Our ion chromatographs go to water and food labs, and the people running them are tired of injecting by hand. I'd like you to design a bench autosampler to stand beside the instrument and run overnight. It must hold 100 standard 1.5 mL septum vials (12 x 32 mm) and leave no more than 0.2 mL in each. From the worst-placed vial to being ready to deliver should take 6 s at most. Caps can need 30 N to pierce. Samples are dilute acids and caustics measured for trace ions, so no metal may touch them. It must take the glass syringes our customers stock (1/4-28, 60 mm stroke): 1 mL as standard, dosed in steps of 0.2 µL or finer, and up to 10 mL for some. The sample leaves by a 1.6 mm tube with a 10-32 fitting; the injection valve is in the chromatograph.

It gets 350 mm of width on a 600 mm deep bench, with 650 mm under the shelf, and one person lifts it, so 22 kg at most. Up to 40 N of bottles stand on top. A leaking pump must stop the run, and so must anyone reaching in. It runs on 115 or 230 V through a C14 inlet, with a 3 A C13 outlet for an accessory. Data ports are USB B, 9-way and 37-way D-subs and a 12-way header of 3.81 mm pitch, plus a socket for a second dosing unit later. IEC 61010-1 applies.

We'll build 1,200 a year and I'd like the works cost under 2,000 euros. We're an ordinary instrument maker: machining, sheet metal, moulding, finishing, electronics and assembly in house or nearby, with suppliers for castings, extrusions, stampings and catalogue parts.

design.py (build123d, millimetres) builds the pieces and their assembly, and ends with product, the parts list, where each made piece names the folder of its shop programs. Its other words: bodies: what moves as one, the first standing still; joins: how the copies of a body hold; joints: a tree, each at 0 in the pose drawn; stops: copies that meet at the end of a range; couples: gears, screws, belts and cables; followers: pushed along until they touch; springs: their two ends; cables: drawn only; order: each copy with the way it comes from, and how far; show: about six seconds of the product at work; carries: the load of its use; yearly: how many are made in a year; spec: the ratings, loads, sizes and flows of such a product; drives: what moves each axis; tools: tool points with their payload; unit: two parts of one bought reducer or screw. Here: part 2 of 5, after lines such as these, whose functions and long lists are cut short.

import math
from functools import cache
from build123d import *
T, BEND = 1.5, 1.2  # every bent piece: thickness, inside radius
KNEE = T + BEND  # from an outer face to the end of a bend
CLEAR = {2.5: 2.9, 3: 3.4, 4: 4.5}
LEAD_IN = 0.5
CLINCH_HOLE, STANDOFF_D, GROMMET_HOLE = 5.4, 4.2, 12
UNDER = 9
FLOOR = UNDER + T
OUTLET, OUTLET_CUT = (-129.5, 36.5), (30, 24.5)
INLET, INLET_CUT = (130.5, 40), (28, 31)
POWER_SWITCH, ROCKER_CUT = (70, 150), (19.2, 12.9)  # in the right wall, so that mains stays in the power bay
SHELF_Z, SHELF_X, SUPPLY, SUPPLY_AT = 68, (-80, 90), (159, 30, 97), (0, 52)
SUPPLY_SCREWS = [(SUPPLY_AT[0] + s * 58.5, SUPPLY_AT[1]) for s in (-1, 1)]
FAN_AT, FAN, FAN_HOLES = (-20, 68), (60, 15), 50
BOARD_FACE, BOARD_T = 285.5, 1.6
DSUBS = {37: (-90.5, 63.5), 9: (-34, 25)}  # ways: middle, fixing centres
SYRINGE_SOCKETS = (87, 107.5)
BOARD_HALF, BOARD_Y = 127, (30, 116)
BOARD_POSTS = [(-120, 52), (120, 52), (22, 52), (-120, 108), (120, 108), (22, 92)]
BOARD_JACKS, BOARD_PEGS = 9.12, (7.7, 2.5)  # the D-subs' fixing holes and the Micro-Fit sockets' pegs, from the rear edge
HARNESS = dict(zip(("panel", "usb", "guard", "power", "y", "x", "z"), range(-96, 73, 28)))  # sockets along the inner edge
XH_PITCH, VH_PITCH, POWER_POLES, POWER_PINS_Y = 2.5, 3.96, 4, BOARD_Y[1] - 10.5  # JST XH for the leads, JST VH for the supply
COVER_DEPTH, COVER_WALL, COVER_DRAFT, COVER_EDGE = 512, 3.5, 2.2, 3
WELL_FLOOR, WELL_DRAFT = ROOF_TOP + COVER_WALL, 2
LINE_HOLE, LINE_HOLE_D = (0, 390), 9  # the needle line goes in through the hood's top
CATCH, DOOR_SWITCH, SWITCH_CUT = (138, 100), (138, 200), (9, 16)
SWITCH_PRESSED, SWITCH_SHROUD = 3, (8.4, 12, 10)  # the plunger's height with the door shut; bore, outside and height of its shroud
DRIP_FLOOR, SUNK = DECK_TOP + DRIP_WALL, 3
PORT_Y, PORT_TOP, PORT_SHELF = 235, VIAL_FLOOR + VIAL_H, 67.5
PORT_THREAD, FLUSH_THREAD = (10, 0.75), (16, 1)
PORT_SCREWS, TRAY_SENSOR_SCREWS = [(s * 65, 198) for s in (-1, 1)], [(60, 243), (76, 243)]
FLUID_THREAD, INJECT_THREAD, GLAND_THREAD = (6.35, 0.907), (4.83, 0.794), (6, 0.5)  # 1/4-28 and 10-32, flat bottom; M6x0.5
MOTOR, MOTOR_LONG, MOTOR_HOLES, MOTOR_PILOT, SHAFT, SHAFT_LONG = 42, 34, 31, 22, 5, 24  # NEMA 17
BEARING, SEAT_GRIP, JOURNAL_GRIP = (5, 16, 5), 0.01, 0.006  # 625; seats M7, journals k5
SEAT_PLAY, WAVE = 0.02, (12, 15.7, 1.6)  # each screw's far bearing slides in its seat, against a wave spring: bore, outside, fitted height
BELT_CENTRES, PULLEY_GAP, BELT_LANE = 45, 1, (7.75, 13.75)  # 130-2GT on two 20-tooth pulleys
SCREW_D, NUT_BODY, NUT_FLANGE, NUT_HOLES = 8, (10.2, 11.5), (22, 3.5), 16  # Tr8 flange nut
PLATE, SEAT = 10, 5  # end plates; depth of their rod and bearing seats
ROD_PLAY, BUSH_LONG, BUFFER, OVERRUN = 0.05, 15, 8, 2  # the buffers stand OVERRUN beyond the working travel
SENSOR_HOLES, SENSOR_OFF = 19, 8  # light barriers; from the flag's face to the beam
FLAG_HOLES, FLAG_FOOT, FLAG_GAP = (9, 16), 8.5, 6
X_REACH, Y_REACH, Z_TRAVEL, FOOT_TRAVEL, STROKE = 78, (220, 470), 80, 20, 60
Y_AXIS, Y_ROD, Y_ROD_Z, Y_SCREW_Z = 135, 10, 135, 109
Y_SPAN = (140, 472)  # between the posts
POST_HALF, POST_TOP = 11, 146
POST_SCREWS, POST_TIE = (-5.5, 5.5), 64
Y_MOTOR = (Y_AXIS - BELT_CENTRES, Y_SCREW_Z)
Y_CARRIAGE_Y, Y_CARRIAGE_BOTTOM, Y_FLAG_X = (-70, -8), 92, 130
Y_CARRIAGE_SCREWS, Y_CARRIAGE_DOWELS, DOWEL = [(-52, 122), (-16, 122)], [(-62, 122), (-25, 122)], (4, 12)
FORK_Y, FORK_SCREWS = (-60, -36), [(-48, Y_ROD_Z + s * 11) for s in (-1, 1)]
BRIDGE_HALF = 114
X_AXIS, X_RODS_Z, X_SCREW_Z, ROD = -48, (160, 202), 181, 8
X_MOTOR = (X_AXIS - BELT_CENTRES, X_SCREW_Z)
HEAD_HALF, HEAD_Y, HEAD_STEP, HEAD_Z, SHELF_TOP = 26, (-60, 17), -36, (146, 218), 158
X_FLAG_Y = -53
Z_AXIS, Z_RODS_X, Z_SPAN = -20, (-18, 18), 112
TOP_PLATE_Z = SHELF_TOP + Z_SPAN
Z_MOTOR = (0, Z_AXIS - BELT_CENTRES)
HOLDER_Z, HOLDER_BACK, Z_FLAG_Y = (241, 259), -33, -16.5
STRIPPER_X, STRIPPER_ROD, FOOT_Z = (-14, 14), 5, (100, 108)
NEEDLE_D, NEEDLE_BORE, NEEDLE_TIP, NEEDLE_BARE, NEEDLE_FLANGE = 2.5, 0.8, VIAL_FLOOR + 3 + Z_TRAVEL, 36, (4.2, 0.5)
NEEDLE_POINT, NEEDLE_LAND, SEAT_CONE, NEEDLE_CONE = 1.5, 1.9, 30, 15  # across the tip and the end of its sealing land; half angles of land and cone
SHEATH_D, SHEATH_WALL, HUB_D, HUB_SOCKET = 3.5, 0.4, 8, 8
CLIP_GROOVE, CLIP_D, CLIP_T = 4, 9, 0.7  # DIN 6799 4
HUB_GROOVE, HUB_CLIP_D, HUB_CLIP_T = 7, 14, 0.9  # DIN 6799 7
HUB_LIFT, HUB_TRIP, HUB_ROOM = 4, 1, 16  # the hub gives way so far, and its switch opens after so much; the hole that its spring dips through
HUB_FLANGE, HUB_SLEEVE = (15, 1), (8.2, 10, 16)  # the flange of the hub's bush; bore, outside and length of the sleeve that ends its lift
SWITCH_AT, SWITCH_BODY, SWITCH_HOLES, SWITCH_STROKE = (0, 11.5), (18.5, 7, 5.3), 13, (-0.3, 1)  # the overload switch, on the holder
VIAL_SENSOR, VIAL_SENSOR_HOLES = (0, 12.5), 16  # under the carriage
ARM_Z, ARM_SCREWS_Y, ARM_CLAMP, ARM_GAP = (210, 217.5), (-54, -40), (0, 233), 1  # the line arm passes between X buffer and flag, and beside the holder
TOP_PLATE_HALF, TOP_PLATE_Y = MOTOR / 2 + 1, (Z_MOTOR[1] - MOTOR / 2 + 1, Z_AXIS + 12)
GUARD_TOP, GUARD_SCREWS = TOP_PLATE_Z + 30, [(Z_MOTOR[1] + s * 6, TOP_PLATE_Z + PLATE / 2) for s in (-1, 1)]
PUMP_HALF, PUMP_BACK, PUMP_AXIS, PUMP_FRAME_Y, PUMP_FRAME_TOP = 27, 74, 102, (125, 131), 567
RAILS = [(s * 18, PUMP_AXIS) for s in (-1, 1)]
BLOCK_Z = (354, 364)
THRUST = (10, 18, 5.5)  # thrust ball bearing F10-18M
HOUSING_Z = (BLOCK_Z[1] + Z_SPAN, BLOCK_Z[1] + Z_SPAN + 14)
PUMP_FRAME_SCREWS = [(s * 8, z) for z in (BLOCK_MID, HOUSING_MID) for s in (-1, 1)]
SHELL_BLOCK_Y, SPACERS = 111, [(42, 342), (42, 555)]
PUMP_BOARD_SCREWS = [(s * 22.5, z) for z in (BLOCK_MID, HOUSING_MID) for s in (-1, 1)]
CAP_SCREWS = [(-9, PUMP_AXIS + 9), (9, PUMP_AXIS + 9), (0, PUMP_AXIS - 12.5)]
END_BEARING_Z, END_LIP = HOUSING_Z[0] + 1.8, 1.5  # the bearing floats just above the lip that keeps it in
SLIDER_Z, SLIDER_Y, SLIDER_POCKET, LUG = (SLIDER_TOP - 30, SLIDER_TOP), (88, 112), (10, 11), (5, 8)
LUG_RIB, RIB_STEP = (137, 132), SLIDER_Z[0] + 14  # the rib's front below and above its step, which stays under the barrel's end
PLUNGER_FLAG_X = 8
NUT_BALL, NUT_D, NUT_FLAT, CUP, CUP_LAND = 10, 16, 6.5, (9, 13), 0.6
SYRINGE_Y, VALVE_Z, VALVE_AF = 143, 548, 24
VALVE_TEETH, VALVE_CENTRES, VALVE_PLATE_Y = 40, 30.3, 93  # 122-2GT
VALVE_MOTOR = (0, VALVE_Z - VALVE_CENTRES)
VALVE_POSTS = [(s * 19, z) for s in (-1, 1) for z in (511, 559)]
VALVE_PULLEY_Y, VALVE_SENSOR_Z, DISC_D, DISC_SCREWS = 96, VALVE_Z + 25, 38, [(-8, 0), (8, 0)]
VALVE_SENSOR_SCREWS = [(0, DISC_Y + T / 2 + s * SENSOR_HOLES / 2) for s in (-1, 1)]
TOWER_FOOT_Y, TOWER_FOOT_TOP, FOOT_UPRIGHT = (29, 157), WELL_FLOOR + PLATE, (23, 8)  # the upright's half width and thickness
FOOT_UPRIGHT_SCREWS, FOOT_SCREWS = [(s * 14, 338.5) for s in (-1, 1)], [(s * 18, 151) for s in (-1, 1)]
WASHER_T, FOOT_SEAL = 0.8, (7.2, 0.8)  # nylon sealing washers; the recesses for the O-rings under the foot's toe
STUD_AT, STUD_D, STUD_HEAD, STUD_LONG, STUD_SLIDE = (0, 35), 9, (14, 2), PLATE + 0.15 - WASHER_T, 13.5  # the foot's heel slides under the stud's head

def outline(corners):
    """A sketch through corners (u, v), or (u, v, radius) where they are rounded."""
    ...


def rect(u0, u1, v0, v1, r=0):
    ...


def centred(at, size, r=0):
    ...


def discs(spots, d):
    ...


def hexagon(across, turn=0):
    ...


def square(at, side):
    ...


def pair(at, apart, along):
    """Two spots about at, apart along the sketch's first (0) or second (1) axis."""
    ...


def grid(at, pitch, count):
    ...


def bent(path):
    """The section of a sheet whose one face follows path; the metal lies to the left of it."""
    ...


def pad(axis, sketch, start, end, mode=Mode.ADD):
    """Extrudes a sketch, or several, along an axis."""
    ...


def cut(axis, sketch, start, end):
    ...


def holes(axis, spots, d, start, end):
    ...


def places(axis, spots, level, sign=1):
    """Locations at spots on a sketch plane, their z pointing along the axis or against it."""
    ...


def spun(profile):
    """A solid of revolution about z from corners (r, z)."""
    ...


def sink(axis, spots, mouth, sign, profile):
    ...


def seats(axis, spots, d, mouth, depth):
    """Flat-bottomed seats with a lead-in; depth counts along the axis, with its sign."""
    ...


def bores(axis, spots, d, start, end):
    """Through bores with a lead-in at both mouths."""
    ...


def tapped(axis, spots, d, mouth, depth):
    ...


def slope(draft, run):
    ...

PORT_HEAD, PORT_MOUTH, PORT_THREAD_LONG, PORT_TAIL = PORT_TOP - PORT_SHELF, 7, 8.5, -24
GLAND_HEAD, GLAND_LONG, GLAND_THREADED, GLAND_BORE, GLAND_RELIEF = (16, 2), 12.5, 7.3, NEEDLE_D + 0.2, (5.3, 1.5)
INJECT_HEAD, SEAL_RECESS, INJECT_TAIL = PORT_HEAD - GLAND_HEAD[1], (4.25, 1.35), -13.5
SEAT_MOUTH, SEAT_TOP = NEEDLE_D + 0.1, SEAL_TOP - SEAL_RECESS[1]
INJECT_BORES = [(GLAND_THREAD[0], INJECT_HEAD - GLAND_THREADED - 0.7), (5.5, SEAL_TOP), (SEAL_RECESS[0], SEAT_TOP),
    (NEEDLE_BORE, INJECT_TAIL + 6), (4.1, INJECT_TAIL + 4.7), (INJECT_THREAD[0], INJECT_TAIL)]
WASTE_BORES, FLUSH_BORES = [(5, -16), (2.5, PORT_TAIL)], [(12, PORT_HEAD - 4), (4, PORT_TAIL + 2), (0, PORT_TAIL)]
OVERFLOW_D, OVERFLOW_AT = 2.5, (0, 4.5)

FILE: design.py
def port_rounds(size):
    """Across the head, and across relief and tail, of a port with this thread."""
    return size[0] + 4, round(size[0] - 1.6 * size[1], 1)


def port(top, mouth, steps, size=PORT_THREAD):
    """Head, thread behind its relief, and a tail, round a stepped bore; z = 0 lies under the head."""
    r, (head, core), low = size[0] / 2, (d / 2 for d in port_rounds(size)), steps[-1][1]
    starts = [top - (mouth - steps[0][0]) / 2] + [end for _, end in steps]
    bore = [(d / 2, z) for (d, end), start in zip(steps, starts) for z in (start, end)]
    funnel = [(mouth / 2, top)] * (mouth > steps[0][0])
    with BuildPart() as p:
        add(spun([*funnel, (head - LEAD_IN, top), (head, top - LEAD_IN), (head, 0), (core, 0), (core, -T), (r, -T), (r, -PORT_THREAD_LONG),
                  (core, core - r - PORT_THREAD_LONG), (core, low), *bore[::-1]]))
    return p.part


def make_inject_port():
    # The needle's spring presses its land into the 60 degree seat with 35 N, which leaves 0.3 uL beside the jet's way.
    # The O-ring under the gland wipes the needle and backs the seat up: it is squeezed 12%; empty, its bore is 2.2, and the needle's point 1.5.
    # The line to the injection valve is screwed in from below; here PPSU, which also bears acid and lye
    r = SEAT_MOUTH / 2
    with BuildPart() as p:
        add(port(INJECT_HEAD, GLAND_THREAD[0], INJECT_BORES))
        sink("z", [(0, 0)], SEAT_TOP, -1, [(0, 0), (r, 0), (0, r / slope(SEAT_CONE, 1))])
    return p.part


def make_port_gland():
    """Keeps the O-ring in and leads the needle to it; z = 0 lies under its knurled head."""
    r, neck, bore, (head, high) = GLAND_THREAD[0] / 2, GLAND_RELIEF[0] / 2, GLAND_BORE / 2, (GLAND_HEAD[0] / 2, GLAND_HEAD[1])
    nose, tip = -GLAND_THREADED, 0.1 - GLAND_LONG
    with BuildPart() as p:
        add(spun([(bore, tip), (neck, tip), (neck, nose), (r, nose + r - neck), (r, -GLAND_RELIEF[1]), (neck, -GLAND_RELIEF[1]), (neck, 0), (head, 0),
            (head, high), (PORT_MOUTH / 2, high), (bore, high + bore - PORT_MOUTH / 2)]))
    return p.part


def make_waste_port():
    # The needle empties through it into the sump; here PPSU
    return port(PORT_HEAD, PORT_MOUTH, WASTE_BORES)


def make_flush_port():
    # Liquid rises round the needle in the blind well, spills into the cup and falls through a closed bore into the sump; here PPSU
    with BuildPart() as p:
        add(port(PORT_HEAD, FLUSH_BORES[0][0], FLUSH_BORES, FLUSH_THREAD))
        holes("z", [OVERFLOW_AT], OVERFLOW_D, PORT_TAIL, PORT_HEAD)
    return p.part


# ---------------------------------------------------------------- The arm

def rod_seats(axis, spots, d, inner, outer):
    """Seats for rod ends in the inner face of an end plate, with the holes for the screws that draw them home."""
    seats(axis, spots, d, inner, math.copysign(SEAT, outer - inner))
    holes(axis, spots, CLEAR[4], inner, outer)


def bearing_seat(axis, at, inner, outer, floating=False):
    """For a 625 bearing; the shoulder touches its outer ring only. A floating one slides, with a wave spring behind it."""
    d, depth = (BEARING[1] + SEAT_PLAY, BEARING[2] + WAVE[2]) if floating else (BEARING[1] - SEAT_GRIP, BEARING[2])
    seats(axis, [at], d, inner, math.copysign(depth, outer - inner))
    holes(axis, [at], WAVE[0] if floating else BEARING[1] - 3, inner, outer)


def motor_face(axis, at, start, end, slack=0):
    """For a NEMA 17 face; with slack the motor slides to tension its belt."""
    holes(axis, [at], MOTOR_PILOT + (2 * slack or 0.1), start, end)
    holes(axis, square(at, MOTOR_HOLES), 4 if slack else CLEAR[3], start, end)


def nut_seat(axis, at, face, far, along):
    """Bore and tapped holes for a Tr8 flange nut that lies on face."""
    bores(axis, [at], NUT_BODY[0] + 0.1, min(face, far), max(face, far))
    tapped(axis, pair(at, NUT_HOLES, along), 3, face, math.copysign(7.5, far - face))


Y_SENSOR = (Y_FLAG_X, Y_CARRIAGE_BOTTOM - SENSOR_OFF)
X_SENSOR = (X_FLAG_Y, HEAD_Z[1] + SENSOR_OFF)
Z_SENSOR = (-HEAD_HALF - SENSOR_OFF, Z_FLAG_Y)
PLUNGER_SENSOR = (PLUNGER_FLAG_X, SLIDER_Y[0] - SENSOR_OFF)

# Each flag's leading end stands FLAG_GAP from its end plate when the axis is at home.
Y_FLAG_TIP = Y_SPAN[0] + FLAG_GAP - Y_REACH[0]
X_FLAG_TIP = BRIDGE_HALF - FLAG_GAP - X_REACH
Z_FLAG_TIP = TOP_PLATE_Z - FLAG_GAP
PLUNGER_FLAG_TIP = HOUSING_Z[0] - FLAG_GAP
Y_FLAG_SCREWS = [(Y_FLAG_X + FLAG_FOOT, Y_FLAG_TIP + s) for s in FLAG_HOLES]
X_FLAG_SCREWS = [(X_FLAG_TIP - s, X_FLAG_Y + FLAG_FOOT) for s in FLAG_HOLES]
Z_FLAG_SCREWS = [(Z_FLAG_Y + FLAG_FOOT, Z_FLAG_TIP - s) for s in FLAG_HOLES]
PLUNGER_FLAG_SCREWS = [(PLUNGER_FLAG_X + FLAG_FOOT, PLUNGER_FLAG_TIP - s) for s in FLAG_HOLES]
X_RODS = [(X_AXIS, z) for z in X_RODS_Z]
Z_RODS = [(x, Z_AXIS) for x in Z_RODS_X]
STRIPPERS = [(x, 0) for x in STRIPPER_X]
SWITCH_SCREWS, VIAL_SENSOR_SCREWS = pair(SWITCH_AT, SWITCH_HOLES, 0), pair(VIAL_SENSOR, VIAL_SENSOR_HOLES, 0)
ARM_SCREWS = [(y, sum(ARM_Z) / 2) for y in ARM_SCREWS_Y]


def make_post():
    """Holds one end of a Y rod, and on the driven side the screw's far bearing. Its seats face +y."""
    with BuildPart() as p:
        pad("y", outline([(-POST_HALF, FLOOR), (POST_HALF, FLOOR), (POST_HALF, POST_TOP, 4), (-POST_HALF, POST_TOP, 4)]), -PLATE, 0)
        rod_seats("y", [(0, Y_ROD_Z)], Y_ROD, 0, -PLATE)
        bearing_seat("y", (0, Y_SCREW_Z), 0, -PLATE, floating=True)
        tapped("z", [(dx, -PLATE / 2) for dx in POST_SCREWS], 4, FLOOR, 10)
        holes("x", [(-PLATE / 2, POST_TIE)], CLEAR[3], -POST_HALF, POST_HALF)
    return p.part


def make_y_motor_plate():
    left, right, motor = Y_AXIS - POST_HALF, Y_AXIS + POST_HALF, Y_MOTOR[0] - MOTOR / 2 - 1
    low, high = Y_SCREW_Z - MOTOR / 2 - 1, Y_SCREW_Z + MOTOR / 2 + 1
    with BuildPart() as p:
        pad("y", outline([(left, FLOOR), (right, FLOOR), (right, POST_TOP, 4), (left, POST_TOP, 4), (left - 14, high, 8), (motor, high, 4),
            (motor, low, 4), (left - 15, low, 8), (left, low - 15, 8)]), -PLATE, 0)
        rod_seats("y", [(Y_AXIS, Y_ROD_Z)], Y_ROD, 0, -PLATE)
        bearing_seat("y", (Y_AXIS, Y_SCREW_Z), 0, -PLATE)
        motor_face("y", Y_MOTOR, -PLATE, 0, 0.5)
        holes("y", pair(Y_SENSOR, SENSOR_HOLES, 0), 3, -PLATE, 0)
        tapped("z", [(Y_AXIS + dx, -PLATE / 2) for dx in POST_SCREWS], 4, FLOOR, 10)
        holes("x", [(-PLATE / 2, POST_TIE)], CLEAR[3], left, right)
    return p.part


def make_y_carriage():
    inner = BRIDGE_HALF + PLATE
    with BuildPart() as p:
        pad("y", rect(inner, Y_AXIS + POST_HALF, Y_CARRIAGE_BOTTOM, POST_TOP), *Y_CARRIAGE_Y)
        bores("y", [(Y_AXIS, Y_ROD_Z)], Y_ROD + 2, *Y_CARRIAGE_Y)
        nut_seat("y", (Y_AXIS, Y_SCREW_Z), *Y_CARRIAGE_Y, 1)
        tapped("x", Y_CARRIAGE_SCREWS, 4, inner, 11)
        seats("x", Y_CARRIAGE_DOWELS, DOWEL[0], inner, DOWEL[1] / 2)
        tapped("z", Y_FLAG_SCREWS, 3, Y_CARRIAGE_BOTTOM, 5.5)
    return p.part


def make_drive_plate():
    """The bridge's right end: it stands on the Y carriage, plumb by two dowels, and carries the X motor."""
    inner, outer, motor = BRIDGE_HALF, BRIDGE_HALF + PLATE, X_MOTOR[0] - MOTOR / 2 - 1
    low, high, top, foot = X_SCREW_Z - MOTOR / 2 - 1, X_SCREW_Z + MOTOR / 2 + 1, X_SENSOR[1] + 7, Y_CARRIAGE_SCREWS[0][1] - 9
    back, front = Y_CARRIAGE_Y
    with BuildPart() as p:
        pad("x", outline([(back, foot, 4), (front, foot, 4), (front, POST_TOP - 12, 4), (HEAD_STEP, POST_TOP + 6, 8), (HEAD_STEP, top, 4),
            (back, top, 4), (back, high, 8), (motor, high, 4), (motor, low, 4), (back, low, 8)]), inner, outer)
        rod_seats("x", X_RODS, ROD, inner, outer)
        bearing_seat("x", (X_AXIS, X_SCREW_Z), inner, outer)
        motor_face("x", X_MOTOR, inner, outer, 0.5)
        holes("x", pair(X_SENSOR, SENSOR_HOLES, 0), 3, inner, outer)
        holes("x", Y_CARRIAGE_SCREWS, CLEAR[4], inner, outer)
        holes("x", Y_CARRIAGE_SCREWS, 8, inner, inner + 4.5)
        bores("x", Y_CARRIAGE_DOWELS, DOWEL[0] + SEAT_PLAY, inner, outer)
    return p.part


def make_idle_plate():
    inner, outer = -BRIDGE_HALF, -BRIDGE_HALF - PLATE
    with BuildPart() as p:
        pad("x", rect(*FORK_Y, FORK_SCREWS[0][1] - 7, X_RODS_Z[1] + 11, 4), inner, outer)
        rod_seats("x", X_RODS, ROD, inner, outer)
        bearing_seat("x", (X_AXIS, X_SCREW_Z), inner, outer, floating=True)
        holes("x", FORK_SCREWS, CLEAR[4], inner, outer)
        holes("x", FORK_SCREWS, 8, inner, inner - 4.5)
    return p.part


def make_fork():
    """Rides the idle Y rod, free to float across it."""
    inner, tip, r = -BRIDGE_HALF - PLATE, -Y_AXIS - POST_HALF, Y_ROD / 2 + 0.02
    low, high = FORK_SCREWS[0][1] - 6, FORK_SCREWS[1][1] + 6
    with BuildPart() as p:
        pad("y", outline([(inner, low), (inner, high), (tip, high, 3), (tip, Y_ROD_Z + r, 1), (-Y_AXIS + r + 1, Y_ROD_Z + r, 4.5),
            (-Y_AXIS + r + 1, Y_ROD_Z - r, 4.5), (tip, Y_ROD_Z - r, 1), (tip, low, 3)]), *FORK_Y)
        tapped("x", FORK_SCREWS, 4, inner, -11)
    return p.part


def make_x_carriage():
    """Rides the X rods; its shelf is the foot of the Z axis."""
    with BuildPart() as p:
        pad("x", outline([(HEAD_Y[0], HEAD_Z[0]), (HEAD_Y[1], HEAD_Z[0]), (HEAD_Y[1], SHELF_TOP), (HEAD_STEP, SHELF_TOP), (HEAD_STEP, HEAD_Z[1]),
            (HEAD_Y[0], HEAD_Z[1])]), -HEAD_HALF, HEAD_HALF)
        bores("x", X_RODS, ROD + 2, -HEAD_HALF, HEAD_HALF)
        nut_seat("x", (X_AXIS, X_SCREW_Z), HEAD_HALF, -HEAD_HALF, 1)
        rod_seats("z", Z_RODS, ROD, SHELF_TOP, HEAD_Z[0])
        bearing_seat("z", (0, Z_AXIS), SHELF_TOP, HEAD_Z[0], floating=True)
        bores("z", STRIPPERS, STRIPPER_ROD + 2, HEAD_Z[0], SHELF_TOP)
        holes("z", [(0, 0)], HUB_ROOM, HEAD_Z[0], SHELF_TOP)
        holes("z", VIAL_SENSOR_SCREWS, 3, HEAD_Z[0], SHELF_TOP)
        tapped("z", X_FLAG_SCREWS, 3, HEAD_Z[1], -5.5)
        tapped("x", ARM_SCREWS, 3, HEAD_HALF, -5.5)
    return p.part


def make_line_arm():
    """Holds the fixed end of the loop in which the needle line and the overload switch's lead follow Z."""
    (low, high), (y, z), half = ARM_Z, ARM_CLAMP, 11
    with BuildPart() as p:
        pad("x", outline([(HEAD_Y[0], low, 2), (y + half, low, 3), (y + half, z + 8, 3), (y - half, z + 8, 3), (y - half, z - 8, 6),
            (HEAD_STEP + 6, high, 6), (HEAD_Y[0], high, 2)]), HEAD_HALF, HEAD_HALF + T)
        holes("x", ARM_SCREWS, CLEAR[3], HEAD_HALF, HEAD_HALF + T)
    return p.part


def make_top_plate():
    low, high, half, ear = TOP_PLATE_Z, TOP_PLATE_Z + PLATE, TOP_PLATE_HALF, Z_SENSOR[0] - 6
    (back, front), waist = TOP_PLATE_Y, Z_AXIS - 12
    with BuildPart() as p:
        pad("z", outline([(-half, back, 4), (half, back, 4), (half, waist - 8, 8), (HEAD_HALF, waist, 4), (HEAD_HALF, front, 4),
            (-half + 2, front, 6), (-HEAD_HALF - 2, front + 6, 4), (ear, front + 6, 4), (ear, waist, 4), (-half, waist - 8, 8)]), low, high)
        rod_seats("z", Z_RODS, ROD, low, high)
        bearing_seat("z", (0, Z_AXIS), low, high)
        motor_face("z", Z_MOTOR, low, high, 0.5)
        holes("z", pair(Z_SENSOR, SENSOR_HOLES, 1), 3, low, high)
        for s in (-1, 1):
            tapped("x", GUARD_SCREWS, 3, s * half, -s * 5.5)
    return p.part


def make_belt_guard():
    """Keeps fingers and the needle line off the Z belt."""
    (back, front), wide, skirt, top = TOP_PLATE_Y, TOP_PLATE_HALF + T, TOP_PLATE_Z + PLATE + 1, GUARD_TOP
    end, (first, last) = front - KNEE - T, (y for y, _ in GUARD_SCREWS)
    with BuildPart() as p:
        pad("y", bent([(wide, skirt), (wide, top), (-wide, top), (-wide, skirt)]), back, end)
        pad("x", bent([(front, skirt), (front, top), (end, top)]), KNEE - wide, wide - KNEE)
        for s in (-1, 1):
            pad("x", rect(first - 6, last + 6, TOP_PLATE_Z, skirt), s * TOP_PLATE_HALF, s * wide)
        holes("x", GUARD_SCREWS, CLEAR[3], -wide, wide)
    return p.part


def make_needle_holder():
    """The hub slides in a flanged bush, and its spring draws its head down on the top face."""
    with BuildPart() as p:
        pad("z", rect(-HEAD_HALF, HEAD_HALF - ARM_GAP, HOLDER_BACK, HEAD_Y[1], 2), *HOLDER_Z)
        bores("z", Z_RODS, ROD + 2, *HOLDER_Z)
        nut_seat("z", (0, Z_AXIS), HOLDER_Z[1], HOLDER_Z[0], 1)
        holes("z", [(0, 0)], HUB_D + 0.3, *HOLDER_Z)
        seats("z", [(0, 0)], HUB_D + 2, HOLDER_Z[0], BUSH_LONG)
        holes("z", STRIPPERS, STRIPPER_ROD + 0.5, *HOLDER_Z)
        tapped("z", SWITCH_SCREWS, 3, HOLDER_Z[1], -6)
        tapped("x", Z_FLAG_SCREWS, 3, -HEAD_HALF, 5.5)
    return p.part


ROD_THREAD, SPACER_D, SPACER_THREAD = 9, 8, 7


def make_rod(d, span):
    """A ground guide rod for end plates span apart, tapped M4 at both ends."""
    r, long = (d - ROD_PLAY) / 2, span + 2 * SEAT
    with BuildPart() as p:
        add(spun([(0, 0), (r - LEAD_IN, 0), (r, LEAD_IN), (r, long - LEAD_IN), (r - LEAD_IN, long), (0, long)]))
        tapped("z", [(0, 0)], 4, 0, ROD_THREAD)
        tapped("z", [(0, 0)], 4, long, -ROD_THREAD)
    return p.part


def make_y_rod():
    return make_rod(Y_ROD, Y_SPAN[1] - Y_SPAN[0])


def make_x_rod():
    return make_rod(ROD, 2 * BRIDGE_HALF)


def make_z_rod():
    """Also the syringe pump's rail."""
    return make_rod(ROD, Z_SPAN)


STRIPPER_CLIPS = (SHELF_TOP + FOOT_TRAVEL - FOOT_Z[1], HOLDER_Z[1] - FOOT_Z[1])  # above the rod's shoulder
STRIPPER_STUD, STUD_RELIEF, CLIP_SLOT = 7, (2.3, 1), CLIP_T + 0.1


def make_stripper_rod():
    """The holder lifts it by the upper clip; the lower clip ends its fall just above the vial caps."""
    r, top = (STRIPPER_ROD - ROD_PLAY) / 2, STRIPPER_CLIPS[1] + 4
    grooves = [c for z in STRIPPER_CLIPS for c in ((r, z), (CLIP_GROOVE / 2, z), (CLIP_GROOVE / 2, z + CLIP_SLOT), (r, z + CLIP_SLOT))]
    with BuildPart() as p:
        add(spun([(0, -STRIPPER_STUD), (1.1, -STRIPPER_STUD), (1.5, 0.4 - STRIPPER_STUD), (1.5, -STUD_RELIEF[1]),
            (STUD_RELIEF[0] / 2, -STUD_RELIEF[1]), (STUD_RELIEF[0] / 2, 0), (r, 0), *grooves, (r, top - LEAD_IN), (r - LEAD_IN, top), (0, top)]))
    return p.part


FOOT_BORE, FOOT_MOUTH, FOOT_SOCKET = NEEDLE_D + 0.2, 6, (SHEATH_D + 0.5, 4.8)  # the socket takes the sheath's end at full stroke


def make_stripper_foot():
    """Steadies the needle just above the septum, and keeps the vial down as the needle leaves."""
    r, deep = FOOT_SOCKET[0] / 2, FOOT_SOCKET[1]
    with BuildPart() as p:
        pad("z", centred((0, 0), (2 * STRIPPER_X[1] + 11, 11), 5.5), *FOOT_Z)
        holes("z", STRIPPERS, 3, *FOOT_Z)
        holes("z", [(0, 0)], FOOT_BORE, *FOOT_Z)
        sink("z", [(0, 0)], FOOT_Z[1], -1, [(0, 0), (FOOT_MOUTH / 2, 0), (r, FOOT_MOUTH / 2 - r), (r, deep), (0, deep + r)])
    return p.part


STRIPPER_SPRING = dict(wire=0.7, outer=7.6, active_coils=32, free_length=96, fitted_length=HEAD_Z[0] - FOOT_Z[1])  # the pair: 15 N down, 23 N up
# 33 N seated, 41 N at the end of its lift: more than piercing takes, and under half of what crushes or buckles the needle
NEEDLE_SPRING = dict(wire=1.3, outer=13.4, active_coils=7, free_length=36.5, fitted_length=HUB_SLEEVE[2] + HUB_LIFT)
# Ends closed and ground; 65 N, more than the nut pulls to fill a 10 mL syringe
PRELOAD_SPRING = dict(wire=1.6, outer=15.4, active_coils=2, free_length=13.2, fitted_length=round(HOUSING_Z[1] - END_BEARING_Z - BEARING[2], 1))


def make_spring(wire, outer, fitted_length, **coiling):
    with BuildPart() as p:
        Cylinder(outer / 2, fitted_length, align=(Align.CENTER, Align.CENTER, Align.MIN))
        holes("z", [(0, 0)], outer - 2 * wire, 0, fitted_length)
    return p.part

HUB_LONG, HUB_HEAD, HUB_BORE, HUB_SEAT_D = HOLDER_Z[1] - HOLDER_Z[0], (11, 10), NEEDLE_D + 0.1, SHEATH_D + 0.1
HUB_PORT = (5.5, 5, 6 + NEEDLE_FLANGE[1])  # core, depth of thread, depth
HUB_CAM, HUB_NECK, HUB_RAMP, HUB_CENTRE = 13, 1.6, 30, 4.4  # the head widens on a ramp above its neck to press the switch; the mouth of the sheath's socket
RAMP_HIGH = (HUB_CAM - HUB_HEAD[0]) / 2 / slope(HUB_RAMP, 1)
SPRING_FOOT = -HUB_FLANGE[1] - NEEDLE_SPRING["fitted_length"]  # from the holder's underside, as are the next two
HUB_CLIP_Z = SPRING_FOOT - HUB_FLANGE[1] - HUB_CLIP_T
HUB_TAIL, HUB_SLOT = round(HUB_CLIP_Z - 2), HUB_CLIP_T + 0.1


def make_needle_hub():
    """The sheath is bonded in from below; the line's fitting clamps the needle's flange to the floor of a 1/4-28 port, so no metal is wetted."""
    r, head, top = HUB_D / 2 - 0.03, HUB_HEAD[0] / 2, HUB_LONG + HUB_HEAD[1]
    port, core, socket, run_out, floor = FLUID_THREAD[0] / 2, HUB_PORT[0] / 2, HUB_SEAT_D / 2, top - HUB_PORT[1], top - HUB_PORT[2]
    cam, neck, mouth, seat = HUB_CAM / 2, HUB_LONG + HUB_NECK, HUB_CENTRE / 2, HUB_TAIL + HUB_SOCKET
    groove = [(r, HUB_CLIP_Z), (HUB_GROOVE / 2, HUB_CLIP_Z), (HUB_GROOVE / 2, HUB_CLIP_Z + HUB_SLOT), (r, HUB_CLIP_Z + HUB_SLOT)]
    with BuildPart() as p:
        add(spun([(mouth, HUB_TAIL), (r - LEAD_IN, HUB_TAIL), (r, HUB_TAIL + LEAD_IN), *groove, (r, HUB_LONG), (head, HUB_LONG), (head, neck),
            (cam, neck + RAMP_HIGH), (cam, top - LEAD_IN), (cam - LEAD_IN, top), (port, top), (port, run_out), (core, run_out), (core, floor),
            (HUB_BORE / 2, floor), (HUB_BORE / 2, seat), (socket, seat), (socket, HUB_TAIL + (mouth - socket) / slope(30, 1))]))
    return p.part


NEEDLE_LONG = HOLDER_Z[1] + HUB_HEAD[1] - HUB_PORT[2] - NEEDLE_TIP  # from its tip to the flange
SHEATH_LONG = HOLDER_Z[0] + HUB_TAIL + HUB_SOCKET - NEEDLE_TIP - NEEDLE_BARE
LAND_HIGH = (NEEDLE_LAND - NEEDLE_POINT) / 2 / slope(SEAT_CONE, 1)
NEEDLE_TAPER = LAND_HIGH + (NEEDLE_D - NEEDLE_LAND) / 2 / slope(NEEDLE_CONE, 1)


def needle_tube(long):
    r, bore = NEEDLE_D / 2, NEEDLE_BORE / 2
    with BuildPart() as p:
        add(spun([(bore, 0), (NEEDLE_POINT / 2, 0), (NEEDLE_LAND / 2, LAND_HIGH), (r, NEEDLE_TAPER), (r, long), (bore, long)]))
    return p.part


def make_needle():
    # Its centred cone spreads septum and O-ring, and its tip bears 88 N; it is flanged hot once it is through its hub; here PPSU
    top = NEEDLE_LONG + NEEDLE_FLANGE[1]
    with BuildPart() as p:
        add(needle_tube(NEEDLE_LONG))
        pad("z", discs([(0, 0)], NEEDLE_FLANGE[0]), NEEDLE_LONG, top)
        holes("z", [(0, 0)], NEEDLE_BORE, NEEDLE_LONG, top)
    return p.part


def make_needle_sheath():
    """Keeps the needle from buckling: between sheath and stripper foot it bears 85 N. Its end enters the foot at full stroke."""
    with BuildPart() as p:
        pad("z", discs([(0, 0)], SHEATH_D), 0, SHEATH_LONG)
        holes("z", [(0, 0)], SHEATH_D - 2 * SHEATH_WALL, 0, SHEATH_LONG)
    return p.part


def make_flag():
    """A vane for a light barrier: foot on z = 0 toward +x, leading end at y = 0, one hole 9 mm from each end."""
    with BuildPart() as p:
        pad("y", bent([(-T / 2, 12), (-T / 2, 0), (13, 0)]), 0, sum(FLAG_HOLES))
        holes("z", [(FLAG_FOOT, s) for s in FLAG_HOLES], CLEAR[3], 0, T)
    return p.part


# ---------------------------------------------------------------- The syringe pump

def pump_block(levels):
    """What the motor block and the end housing share: outline and tapped holes for frame, shells and board."""
    mid = sum(levels) / 2
    pad("z", rect(-PUMP_HALF, PUMP_HALF, PUMP_BACK, PUMP_FRAME_Y[0], 1), *levels)
    tapped("y", [at for at in PUMP_FRAME_SCREWS if at[1] == mid], 3, PUMP_FRAME_Y[0], -7)
    tapped("y", [at for at in PUMP_BOARD_SCREWS if at[1] == mid], 3, PUMP_BACK, 5.5)
    for s in (-1, 1):
        tapped("x", [(SHELL_BLOCK_Y, mid)], 3, s * PUMP_HALF, -s * 7)


def make_motor_block():
    """The thrust bearing lies on the web over the motor's pilot, so the motor bears no plunger force."""
    axis = (0, PUMP_AXIS)
    with BuildPart() as p:
        pump_block(BLOCK_Z)
        holes("z", [axis], THRUST[0] + 1, *BLOCK_Z)
        holes("z", square(axis, MOTOR_HOLES), CLEAR[3], *BLOCK_Z)
        seats("z", [axis], MOTOR_PILOT + 0.1, BLOCK_Z[0], 2.2)  # NEMA 17
        seats("z", [axis], THRUST[1] + 0.1, BLOCK_Z[1], -SEAT)
        seats("z", RAILS, ROD, BLOCK_Z[1], -SEAT)
    return p.part


def make_end_housing():
    """The screw's far bearing slides in its bore; the preload spring on it keeps the screw on the thrust bearing as the syringe fills."""
    with BuildPart() as p:
        pump_block(HOUSING_Z)
        seats("z", [(0, PUMP_AXIS)], BEARING[1] + SEAT_PLAY, HOUSING_Z[1], HOUSING_Z[0] + END_LIP - HOUSING_Z[1])
        holes("z", [(0, PUMP_AXIS)], BEARING[1] - 3, *HOUSING_Z)
        rod_seats("z", RAILS, ROD, *HOUSING_Z)
        holes("z", RAILS, 8, HOUSING_Z[0] + PLATE, HOUSING_Z[1])
        tapped("z", CAP_SCREWS, 3, HOUSING_Z[1], -5.5)
        tapped("z", pair(PLUNGER_SENSOR, SENSOR_HOLES, 0), 3, HOUSING_Z[0], 6)
    return p.part


def make_spring_cap():
    with BuildPart() as p:
        pad("z", outline([(-13.5, 13.5, 4), (-13.5, -4, 6), (-3, -17, 3), (3, -17, 3), (13.5, -4, 6), (13.5, 13.5, 4)]), 0, T)
        holes("z", [(x, y - PUMP_AXIS) for x, y in CAP_SCREWS], CLEAR[3], 0, T)
    return p.part


def make_pump_frame():
    with BuildPart() as p:
        pad("y", rect(-PUMP_HALF, PUMP_HALF, TOWER_FOOT_TOP, PUMP_FRAME_TOP, 4), *PUMP_FRAME_Y)
        cut("y", rect(-LUG[0] - 0.75, LUG[0] + 0.75, SLIDER_Z[0] - STROKE - 6, SLIDER_Z[1] + 3.5, 3.5), *PUMP_FRAME_Y)
        holes("y", PUMP_FRAME_SCREWS + VALVE_POSTS, CLEAR[3], *PUMP_FRAME_Y)
        holes("y", FOOT_UPRIGHT_SCREWS, 4, *PUMP_FRAME_Y)
        bores("y", [(0, VALVE_Z)], PORT_THREAD[0] + 0.1, *PUMP_FRAME_Y)
        holes("y", [(0, VALVE_Z + 9)], 2.1, *PUMP_FRAME_Y)  # clocks the valve
    return p.part


def make_tower_foot():
    """A sole round the plunger's motor, with an upright for the pump frame; its slotted heel hooks under the stud."""
    (heel, toe), (half, thick), face = TOWER_FOOT_Y, FOOT_UPRIGHT, PUMP_FRAME_Y[1]
    wide, slot, motor = PUMP_HALF - 0.5, STUD_D / 2 + 0.4, MOTOR / 2 + 0.5
    right = [(slot, STUD_AT[1] + slot, 4.8), (slot, heel, 1.5), (wide, heel, 3), (wide, face - 9, 6), (half, face - 3, 6), (half, toe, 4)]
    with BuildPart() as p:
        pad("z", outline(right + [(-x, y, r) for x, y, r in right[::-1]]), WELL_FLOOR, TOWER_FOOT_TOP)
        pad("z", rect(-half, half, face, face + thick), TOWER_FOOT_TOP, BLOCK_Z[0])
        cut("z", rect(-motor, motor, STUD_AT[1] + 11, PUMP_AXIS + motor, 6.5), WELL_FLOOR, TOWER_FOOT_TOP)
        holes("y", FOOT_UPRIGHT_SCREWS, CLEAR[4], face, face + thick)
        holes("z", FOOT_SCREWS, CLEAR[4], WELL_FLOOR, TOWER_FOOT_TOP)
        holes("z", FOOT_SCREWS, FOOT_SEAL[0], WELL_FLOOR, WELL_FLOOR + FOOT_SEAL[1])
    return p.part


def make_tower_stud():
    r, bore, head, top = STUD_D / 2, CLEAR[4] / 2, STUD_HEAD[0] / 2, STUD_LONG + STUD_HEAD[1]
    with BuildPart() as p:
        add(spun([(bore, 0), (r, 0), (r, STUD_LONG), (head - LEAD_IN, STUD_LONG), (head, STUD_LONG + LEAD_IN), (head, top), (bore, top)]))
    return p.part


SCREW_HUB, HUB_SPIGOT = (14, 18, THRUST[2] - SEAT), (THRUST[0] - 0.02, 2)  # across, long, clear of the motor block; the spigot centres the thrust bearing
PLUNGER_SCREW_LONG = END_BEARING_Z - BLOCK_Z[1] - SCREW_HUB[2]
HUB_SET_SCREW, HUB_SEAT, SCREW_RELIEF = 7, 14, (6.2, 3)


def make_plunger_screw():
    """M8, with a hub that stands on the thrust bearing and takes the motor's shaft, and a journal for the end bearing."""
    r, hub, long, journal = SCREW_D / 2, SCREW_HUB[0] / 2, PLUNGER_SCREW_LONG, (BEARING[0] + JOURNAL_GRIP) / 2
    root, neck, end, core = SCREW_RELIEF[0] / 2, SCREW_HUB[1] + SCREW_RELIEF[1], long + BEARING[2], SHAFT / 2 - 0.1
    spigot, low = HUB_SPIGOT[0] / 2, -HUB_SPIGOT[1]
    with BuildPart() as p:
        add(spun([(SHAFT / 2 + LEAD_IN, low), (spigot - 0.3, low), (spigot, low + 0.3), (spigot, 0), (hub - LEAD_IN, 0), (hub, LEAD_IN), (hub, SCREW_HUB[1]), (root, SCREW_HUB[1]), (root, neck), (r, neck),
            (r, long + root - r), (root, long), (journal, long),
                  (journal, end - 0.3), (journal - 0.3, end), (0, end), (0, HUB_SEAT + 0.5 + slope(20, core)), (core, HUB_SEAT + 0.5),
                  (core, HUB_SEAT), (SHAFT / 2, HUB_SEAT), (SHAFT / 2, low + LEAD_IN)]))
        holes("x", [(0, HUB_SET_SCREW)], 3, 0, hub)
    return p.part


def ball(r):
    """How far from the nut's middle its round end lies, at radius r."""
    return math.sqrt(NUT_BALL**2 - r * r)


def make_plunger_nut():
    """Its round ends let it follow a bent screw; the flat keeps it from turning."""
    half = ball(CUP[0] / 2)
    with BuildPart() as p:
        Sphere(NUT_BALL)
        Cylinder(NUT_D / 2, 2 * half, mode=Mode.INTERSECT)
        holes("z", [(0, 0)], SCREW_D, -half, half)
        cut("z", rect(-NUT_D, NUT_D, NUT_FLAT, NUT_D), -half, half)
    return p.part


def make_nut_cup():
    """Lies above the nut's middle, which is its origin."""
    with BuildPart() as p:
        pad("z", discs([(0, 0)], CUP[1]), ball(CUP[1] / 2 - CUP_LAND), SLIDER_POCKET[1])
        Sphere(NUT_BALL, mode=Mode.SUBTRACT)
        holes("z", [(0, 0)], CUP[0], 0, SLIDER_POCKET[1])
    return p.part


SLIDER_MID = sum(SLIDER_Z) / 2


def make_slider():
    """Closed round one rail and open round the other; the ribbed lug carries the plunger. The rib steps back to pass barrels up to 20 across."""
    half, (back, front), r = PUMP_HALF - 1, SLIDER_Y, ROD / 2 + 0.02
    inner = RAILS[0][0] + r + 0.3
    nose = lambda tip, r: [(LUG[0], front, 5.5), (LUG[0], tip, r), (-LUG[0], tip, r), (-LUG[0], front, 5.5)]
    left = -SLIDER_POCKET[0] - 3
    fork = [(-half, PUMP_AXIS + r, 1), (inner, PUMP_AXIS + r, 3.5), (inner, PUMP_AXIS - r, 3.5), (-half, PUMP_AXIS - r, 1)]
    with BuildPart() as p:
        pad("z", outline([(-half, back, 2), (half, back, 2), (half, front, 2), *nose(SYRINGE_Y + 6, 4), (-half, front, 2), *fork]), SLIDER_Z[0],
            SLIDER_Z[0] + LUG[1])
        for tip, top in zip(LUG_RIB, (RIB_STEP, SLIDER_Z[1])):
            pad("z", outline([(left, back, 2), (half, back, 2), (half, front, 2), *nose(tip, 2), (left, front, 2)]), SLIDER_Z[0], top)
        bores("z", RAILS[1:], ROD + 0.02, *SLIDER_Z)
        holes("z", [(0, PUMP_AXIS)], CUP[0], *SLIDER_Z)
        holes("z", [(0, SYRINGE_Y)], CLEAR[3], *SLIDER_Z)
        cut("y", centred((0, SLIDER_MID), [2 * v for v in SLIDER_POCKET], 3.2), back, PUMP_AXIS + NUT_FLAT + 0.1)
        tapped("y", PLUNGER_FLAG_SCREWS, 3, back, 7.3)
    return p.part


def make_valve_motor_plate():
    """Carries the valve's motor, and under its top flange the valve's light barrier."""
    y, top = VALVE_PLATE_Y, VALVE_SENSOR_Z + T
    with BuildPart() as p:
        pad("y", rect(-26, 26, VALVE_MOTOR[1] - MOTOR / 2 - 1, top - KNEE - 5, 2), y, y + T)
        pad("x", bent([(VALVE_SENSOR_SCREWS[1][1] + 4.5, top), (y, top), (y, top - 10)]), -10, 10)
        motor_face("y", VALVE_MOTOR, y, y + T, 0.5)
        holes("y", VALVE_POSTS, STANDOFF_D, y, y + T)
        holes("z", VALVE_SENSOR_SCREWS, 3, VALVE_SENSOR_Z, top)
    return p.part


def make_sensor_disc():
    """A notch for each of the valve's three settings; the wide one is home."""
    with BuildPart() as p:
        pad("z", discs([(0, 0)], DISC_D), 0, T)
        for turn, wide in ((0, 3.5), (120, 2), (240, 2)):
            cut("z", Rot(0, 0, turn) * rect(-wide / 2, wide / 2, DISC_D / 2 - 5, DISC_D), 0, T)
        holes("z", [(0, 0)], SHAFT + 0.3, 0, T)
        holes("z", DISC_SCREWS, CLEAR[3], 0, T)
    return p.part


def make_tower_spacer():
    r, long = SPACER_D / 2, 2 * PUMP_HALF
    with BuildPart() as p:
        add(spun([(0, 0), (r - LEAD_IN, 0), (r, LEAD_IN), (r, long - LEAD_IN), (r - LEAD_IN, long), (0, long)]))
        tapped("z", [(0, 0)], 3, 0, SPACER_THREAD)
        tapped("z", [(0, 0)], 3, long, -SPACER_THREAD)
    return p.part


# ---------------------------------------------------------------- Boards

CONTROLLER_PLACE = Pos(0, 0, BOARD_FACE + BOARD_T) * Rot(0, 180, 0)  # parts downward
PUMP_BOARD_PLACE = Plane.XZ.offset(-PUMP_BACK).location  # parts to the rear
PUMP_BOARD = (-30, 30, BLOCK_Z[0], HOUSING_Z[1] - 2)


def make_controller():
    with BuildPart() as p:
        pad("z", rect(-BOARD_HALF, BOARD_HALF, *BOARD_Y), 0, BOARD_T)
        holes("z", [(-x, y) for x, y in BOARD_POSTS] + [at for x, apart in DSUBS.values() for at in pair((-x, BOARD_Y[0] + BOARD_JACKS), apart, 0)],
            3.2, 0, BOARD_T)
        holes("z", [at for x in SYRINGE_SOCKETS for at in pair((-x, BOARD_Y[0] + BOARD_PEGS[1]), BOARD_PEGS[0], 0)], 3, 0, BOARD_T)
        holes("z", grid((-HARNESS["power"], POWER_PINS_Y), (VH_PITCH, 0), (POWER_POLES, 1)), 1.7, 0, BOARD_T)
    return p.part


def make_pump_board():
    with BuildPart() as p:
        pad("z", rect(*PUMP_BOARD), 0, BOARD_T)
        holes("z", PUMP_BOARD_SCREWS, 3.2, 0, BOARD_T)
    return p.part


# ---------------------------------------------------------------- Bought parts, by their outsides

def ring(bore, outside, start, end):
    with BuildPart() as p:
        pad("z", discs([(0, 0)], outside), start, end)
        holes("z", [(0, 0)], bore, start, end)
    return p.part


def shank(d, long):
    return [(0, -long), (0.39 * d, -long), (d / 2, 0.12 * d - long), (d / 2, 0)]


@cache
def pan_screw(d, long):
    """ISO 7045."""
    head, high = {2.5: (5, 2.1), 3: (5.6, 2.4), 4: (8, 3.1)}[d]
    with BuildPart() as p:
        add(spun([*shank(d, long), (head / 2, 0), (head / 2, 0.45 * high), (0.3 * head, high), (0, high)]))
        for size in ((0.5 * head, 0.12 * head), (0.12 * head, 0.5 * head)):
            cut("z", centred((0, 0), size), 0.45 * high, high)
    return p.part


@cache
def cap_screw(long, d=4):
    """ISO 4762."""
    head, key = {3: (5.5, 2.5), 4: (7, 3)}[d]
    with BuildPart() as p:
        add(spun([*shank(d, long), (head / 2, 0), (head / 2, 0.9 * d), (0.45 * head, d), (0, d)]))
        cut("z", hexagon(key), 0.45 * d, d)
    return p.part


@cache
def set_screw(long):
    """ISO 4026 M3."""
    with BuildPart() as p:
        add(spun([*shank(3, long), (0, 0)]))
        cut("z", hexagon(1.5), -1.5, 0)
    return p.part


def hex_nut(d, across, high):
    with BuildPart() as p:
        pad("z", hexagon(across), 0, high)
        add(spun([(d / 2, 0), (across / 2, 0), (0.6 * across, 0.06 * across), (0.6 * across, high - 0.06 * across), (across / 2, high),
            (d / 2, high)]), mode=Mode.INTERSECT)
    return p.part


def clinch_nut():
    return spun([(2, -0.9), (CLINCH_HOLE / 2, -0.9), (CLINCH_HOLE / 2, 0), (3.95, 0), (3.95, 2), (2, 2)])


def e_clip(groove, outside, thick):
    """DIN 6799, open toward -y."""
    gap, end = 0.41 * groove, -outside / 2 - 0.5
    with BuildPart() as p:
        add(ring(groove, outside, 0, thick))
        cut("z", outline([(-gap, 0), (gap, 0), (gap + 0.75, end), (-gap - 0.75, end)]), 0, thick)
    return p.part


def flanged_sleeve(bore, outside, long, across):
    """Stands long above z = 0, with its flange below."""
    return spun([(bore / 2, -HUB_FLANGE[1]), (across / 2, -HUB_FLANGE[1]), (across / 2, 0), (outside / 2, 0), (outside / 2, long), (bore / 2, long)])


def bearing_rings():
    """Inner and outer ring of a 625; the row of balls is drawn with the outer one, and runs in the inner one's raceway."""
    bore, outside, wide = BEARING
    balls = lambda r: Pos(0, 0, wide / 2) * Solid.make_torus((bore + outside) / 4, r)
    return ring(bore, 8.5, 0, wide) - balls(1.43), ring(9.1, outside, 0, wide) + balls(1.4)


def dowel():
    """ISO 2338."""
    r, long = DOWEL[0] / 2, DOWEL[1]
    return spun([(0, 0), (r - 0.4, 0), (r, 0.4), (r, long - 0.4), (r - 0.4, long), (0, long)])


def rubber_foot():
    return spun([(2.2, 0), (11, 0), (9.5, -UNDER), (4.6, -UNDER), (4.6, -4), (2.2, -4)])


def grommet():
    """Lies in a sheet from z = 0 to T."""
    r = GROMMET_HOLE / 2
    return spun([(4.5, -1.5), (r + 2, -1.5, 0.7), (r + 2, 0), (r, 0), (r, T), (r + 2, T), (r + 2, T + 1.5, 0.7), (4.5, T + 1.5)])


def blanking_grommet():
    """Closed, and tight in its hole; lies in a sheet from z = 0 to T."""
    r, top = GROMMET_HOLE / 2, T + 1.5
    return spun([(0, -1.5), (r + 2, -1.5, 0.7), (r + 2, 0), (r + 0.2, 0), (r + 0.2, T), (r + 2, T), (r + 2, top, 0.7), (3.5, top), (2, top + 1.5, 1), (0, top + 1.5)])


def line_plug():
    """Slit, so that it goes round the tube; lies in the cover's wall from z = 0 up."""
    r, top = LINE_HOLE_D / 2, COVER_WALL
    return spun([(0.8, -2), (r - 0.5, -2), (r + 0.7, 0), (r, 0), (r, top), (r + 2, top), (r + 2, top + 1.5, 0.7), (0.8, top + 1.5)])


def motor_case():
    """NEMA 17: face on z = 0, socket toward +y."""
    half, k = MOTOR / 2, 4
    with BuildPart() as p:
        pad("z", outline([(half, k - half), (half, half - k), (half - k, half), (k - half, half), (-half, half - k), (-half, k - half),
            (k - half, -half), (half - k, -half)]), -MOTOR_LONG, 0)
        pad("z", discs([(0, 0)], MOTOR_PILOT), 0, 2)
        pad("y", rect(-8, 8, 1 - MOTOR_LONG, 9 - MOTOR_LONG), half, half + 5)
        holes("z", [(0, 0)], SHAFT + 0.1, 4 - MOTOR_LONG, 2)
        holes("z", [(0, 0)], 22.4, 7.5 - MOTOR_LONG, -7.5)
        holes("z", square((0, 0), MOTOR_HOLES), 3, -5.5, 0)
    return p.part


def shaft_flat(start, end):
    cut("z", rect(SHAFT / 2 - 0.5, SHAFT, -SHAFT, SHAFT), start, end)


def motor_rotor():
    with BuildPart() as p:
        add(spun([(0, 4 - MOTOR_LONG), (SHAFT / 2, 4 - MOTOR_LONG), (SHAFT / 2, SHAFT_LONG - 0.3), (SHAFT / 2 - 0.3, SHAFT_LONG), (0, SHAFT_LONG)]))
        pad("z", discs([(0, 0)], 22), 8 - MOTOR_LONG, -8)
        shaft_flat(4, SHAFT_LONG)
    return p.part


PULLEY_LONG, PULLEY_HUB, PULLEY_SET_SCREW = 16, 16, 3.5


def pulley_radius(teeth):
    return teeth / math.pi - 0.254  # 2GT: the pitch line lies 0.254 outside the tips


def pulley(teeth):
    """Hub on z = 0, set screw toward +x. The valve's has no front flange: the sensor disc keeps its belt on, and the light barrier has 1.5 of room."""
    r, flanges = pulley_radius(teeth), [(6, 7)] + [(14.5, PULLEY_LONG)] * (teeth != VALVE_TEETH)
    with BuildPart() as p:
        pad("z", discs([(0, 0)], 2 * r), 7, PULLEY_LONG)
        holes("z", [tuple(Vector(r - 0.2, 0).rotate(Axis.Z, 360 * k / teeth))[:2] for k in range(teeth)], 1.1, 7, PULLEY_LONG)
        pad("z", discs([(0, 0)], PULLEY_HUB), 0, 7)
        for flange in flanges:
            pad("z", discs([(0, 0)], max(PULLEY_HUB, 2 * r + 3)), *flange)
        holes("z", [(0, 0)], SHAFT, 0, PULLEY_LONG)
        holes("x", [(0, PULLEY_SET_SCREW)], 3, 0, PULLEY_HUB)
        if teeth == VALVE_TEETH:
            holes("z", DISC_SCREWS, 3, PULLEY_LONG - 6, PULLEY_LONG)
    return p.part


def belt(centres, teeth):
    """Round a 20-tooth pulley at the origin and another at +x."""
    a, b = pulley_radius(20), pulley_radius(teeth)
    lean = math.asin((b - a) / centres)

    def loop(more):
        ends = [Vector(x - (r + more) * math.sin(lean), s * (r + more) * math.cos(lean))
            for x, r, s in ((0, a, 1), (0, a, -1), (centres, b, -1), (centres, b, 1))]
        return Face(Wire([Edge.make_three_point_arc(ends[0], (-a - more, 0), ends[1]), Edge.make_line(ends[1], ends[2]),
            Edge.make_three_point_arc(ends[2], (centres + b + more, 0), ends[3]), Edge.make_line(ends[3], ends[0])]))

    free = range(5, int(centres * math.cos(lean)) - 5, 2)
    with BuildPart() as p:
        pad("z", loop(0.7), *BELT_LANE)
        cut("z", loop(0), *BELT_LANE)
        pad("z", [Rot(0, 0, s * math.degrees(lean)) * centred((at, s * (a - 0.3)), (1, 0.8)) for s in (-1, 1) for at in free], *BELT_LANE)
    return p.part


def lead_screw(span):
    """Shoulders at z = 0 and -span; the long journal, with a flat, points to +z."""
    r, j, end, tip = SCREW_D / 2, (BEARING[0] + JOURNAL_GRIP) / 2, SHAFT / 2, PLATE + PULLEY_GAP + PULLEY_LONG
    with BuildPart() as p:
        add(spun([(0, -span - SEAT), (j - 0.3, -span - SEAT), (j, 0.3 - span - SEAT), (j, -span), (r, -span), (r, 0), (j, 0), (j, SEAT), (end, SEAT),
            (end, tip - 0.3), (end - 0.3, tip), (0, tip)]))
        shaft_flat(PLATE, tip)
    return p.part


def lead_nut():
    """Flange on z = 0, holes along y."""
    with BuildPart() as p:
        add(spun([(SCREW_D / 2 + 0.03, -NUT_BODY[1]), (NUT_BODY[0] / 2, -NUT_BODY[1]), (NUT_BODY[0] / 2, 0), (NUT_FLANGE[0] / 2, 0),
            (NUT_FLANGE[0] / 2, NUT_FLANGE[1]), (SCREW_D / 2 + 0.03, NUT_FLANGE[1])]))
        holes("z", pair((0, 0), NUT_HOLES, 1), CLEAR[3], 0, NUT_FLANGE[1])
    return p.part


def light_barrier():
    """Base on z = 0, ears along x."""
    with BuildPart() as p:
        pad("z", centred((0, 0), (24.5, 6.4), 1), 0, 3)
        pad("z", [rect(s * 1.6, s * 6, -3.2, 3.2) for s in (-1, 1)], 3, 11)
        holes("z", pair((0, 0), SENSOR_HOLES, 0), 3.3, 0, 3)
    return p.part


TRAY_SENSOR = tuple(sum(v) / 2 for v in zip(*TRAY_SENSOR_SCREWS))


def tray_sensor():
    with BuildPart() as p:
        pad("z", centred((0, 0), (24, 8), 1), 0, 3)
        pad("z", rect(-4.5, 4.5, -4, 20), 0, 8)
        holes("z", [(x - TRAY_SENSOR[0], 0) for x, _ in TRAY_SENSOR_SCREWS], 3.3, 0, 3)
    return p.part


def vial_sensor():
    """Base on z = 0; it looks along z, at the caps."""
    spots = pair((0, 0), VIAL_SENSOR_HOLES, 0)
    with BuildPart() as p:
        pad("z", centred((0, 0), (22, 8), 1), 0, 3)
        pad("z", centred((0, 0), (9, 8)), 3, 10)
        holes("z", spots, 3.3, 0, 3)
    return p.part


def overload_switch():
    """Lies on its side, with its plunger's bore toward -y."""
    thick = SWITCH_BODY[2]
    with BuildPart() as p:
        pad("z", centred((0, 0), SWITCH_BODY[:2], 1), 0, thick)
        holes("y", [(0, thick / 2)], 2.1, -SWITCH_BODY[1] / 2, -SWITCH_STROKE[0])
        holes("z", pair((0, 0), SWITCH_HOLES, 0), 3.3, 0, thick)
    return p.part


def switch_plunger():
    r, nose, high = 1, 0.8, SWITCH_BODY[2] / 2
    ramp = HUB_HEAD[0] / 2 + slope(HUB_RAMP, high + r - nose - HUB_NECK)
    long = SWITCH_AT[1] - ramp - nose / math.cos(math.radians(HUB_RAMP)) + nose
    return places("y", [(0, high)], 0, -1)[0] * spun([(0, 0), (r, 0), (r, long, nose), (0, long)])


def leak_sensor():
    reach = PORT_SHELF - DRIP_FLOOR + SUNK - 0.5
    return spun([(0, 8), (7, 8), (7, 0), (5, 0), (5, -9), (4, -9), (4, 4 - reach), (0, -reach)])


def snap_in(cut_size, bezel, proud, deep):
    """A panel part: bezel on z = 0, body through the sheet below, barbs behind it."""
    pad("z", centred((0, 0), bezel, 1.5), 0, proud)
    pad("z", centred((0, 0), [v - 0.2 for v in cut_size], 1), -deep, 0)
    for s in (-1, 1):
        edge = s * (cut_size[0] / 2 - 0.1)
        pad("y", outline([(edge, -T), (edge + s * 0.5, -T), (edge, -T - 4)]), -3, 3)


def coupler_shape(wide, high, k, at=0):
    """The IEC 60320 outline: two upper corners cut off."""
    return outline([(-wide / 2, at - high / 2, 1.5), (wide / 2, at - high / 2, 1.5), (wide / 2, at + high / 2 - k), (wide / 2 - k, at + high / 2),
        (k - wide / 2, at + high / 2), (-wide / 2, at + high / 2 - k)])


def mains_outlet():
    """IEC 60320 C13."""
    with BuildPart() as p:
        snap_in(OUTLET_CUT, (34, 28.5), 2, 24)
        cut("z", centred((0, 0), (28, 20.5), 6) - coupler_shape(23, 15.5, 4.5), -14, 2)
        cut("z", [centred(at, (2.6, 5.4)) for at in ((-7, -2), (0, 2), (7, -2))], -14, 2)
    return p.part


def mains_inlet():
    """IEC 60320 C14 with a fuse drawer under it."""
    with BuildPart() as p:
        snap_in(INLET_CUT, (35, 36), 3, 30)
        pad("z", centred((0, 5), (27.4, 19.4), 2), 3, 4.5)
        cut("z", coupler_shape(24.4, 16.4, 4.8, 5), -14, 4.5)
        pad("z", [centred(at, (2, 4)) for at in ((-7, 3), (0, 7), (7, 3))], -14, -1)
        pad("z", rect(-10, 14, -19, -7, 1), 3, 8)
        cut("z", rect(-2, 2, -12, -7), 5, 8)
    return p.part


ROCKER_TABS = 6


def rocker_switch():
    """Two poles, four tabs."""
    with BuildPart() as p:
        snap_in(ROCKER_CUT, (21, 15), 2, 11)
        pad("z", [centred(tab, (4.8, 0.8)) for tab in square((0, 0), ROCKER_TABS)], -17, -11)
        pad("y", outline([(-8.3, 2), (8.3, 2), (8.3, 5.1), (0, 3.1), (-8.3, 3.1)]), -5, 5)
    return p.part


def boot(cut_size, start, end, way_out):
    """Stretched over a panel part's body and its live tabs, from start to end behind the bezel."""
    with BuildPart() as p:
        pad("z", centred((0, 0), [v + 2.3 for v in cut_size], 1.5), -end, -start)
        cut("z", centred((0, 0), [0.94 * v for v in cut_size]), 1.5 - end, -start)
        cut("z", centred((0, 0), (way_out, way_out), 1.5), -end, 1.5 - end)
    return p.part


def door_switch():
    """The plunger lies too deep in its shroud for a finger."""
    with BuildPart() as p:
        snap_in(SWITCH_CUT, (13, 20), 1.5, 18)
        add(ring(*SWITCH_SHROUD[:2], 1.5, SWITCH_SHROUD[2]))
        pad("z", discs([(0, 0)], 6), 1.5, SWITCH_PRESSED)
    return p.part


def power_supply():
    """Enclosed, standing on its long side, with its terminals toward +x."""
    with BuildPart() as p:
        pad("z", centred((0, 0), SUPPLY[:2]), 0, SUPPLY[2])
        cut("x", rect(-SUPPLY[1] / 2, 3, 8, SUPPLY[2] - 8), SUPPLY[0] / 2 - 14, SUPPLY[0] / 2)
        pad("x", [rect(-8, 3, z, z + 8) for z in range(14, 80, 10)], SUPPLY[0] / 2 - 14, SUPPLY[0] / 2 - 3)
        holes("z", [(x - SUPPLY_AT[0], 0) for x, _ in SUPPLY_SCREWS], 3, 0, 6)
    return p.part


def fan():
    """It blows toward -z, out past its struts."""
    with BuildPart() as p:
        pad("z", centred((0, 0), (FAN[0], FAN[0]), 4), 0, FAN[1])
        holes("z", [(0, 0)], FAN[0] - 3, 0, FAN[1])
        pad("z", discs([(0, 0)], 26), 0, FAN[1] - 1)
        pad("z", [Rot(0, 0, 45 + 90 * k) * rect(12, 30, -1.5, 1.5) for k in range(4)], 0, 2)
        pad("z", [Rot(0, 0, 360 * k / 7) * outline([(12, -3), (26.5, -2), (25, 9), (12, 3)]) for k in range(7)], 6, 8)
        holes("z", square((0, 0), FAN_HOLES), 3.5, 0, FAN[1])
    return p.part
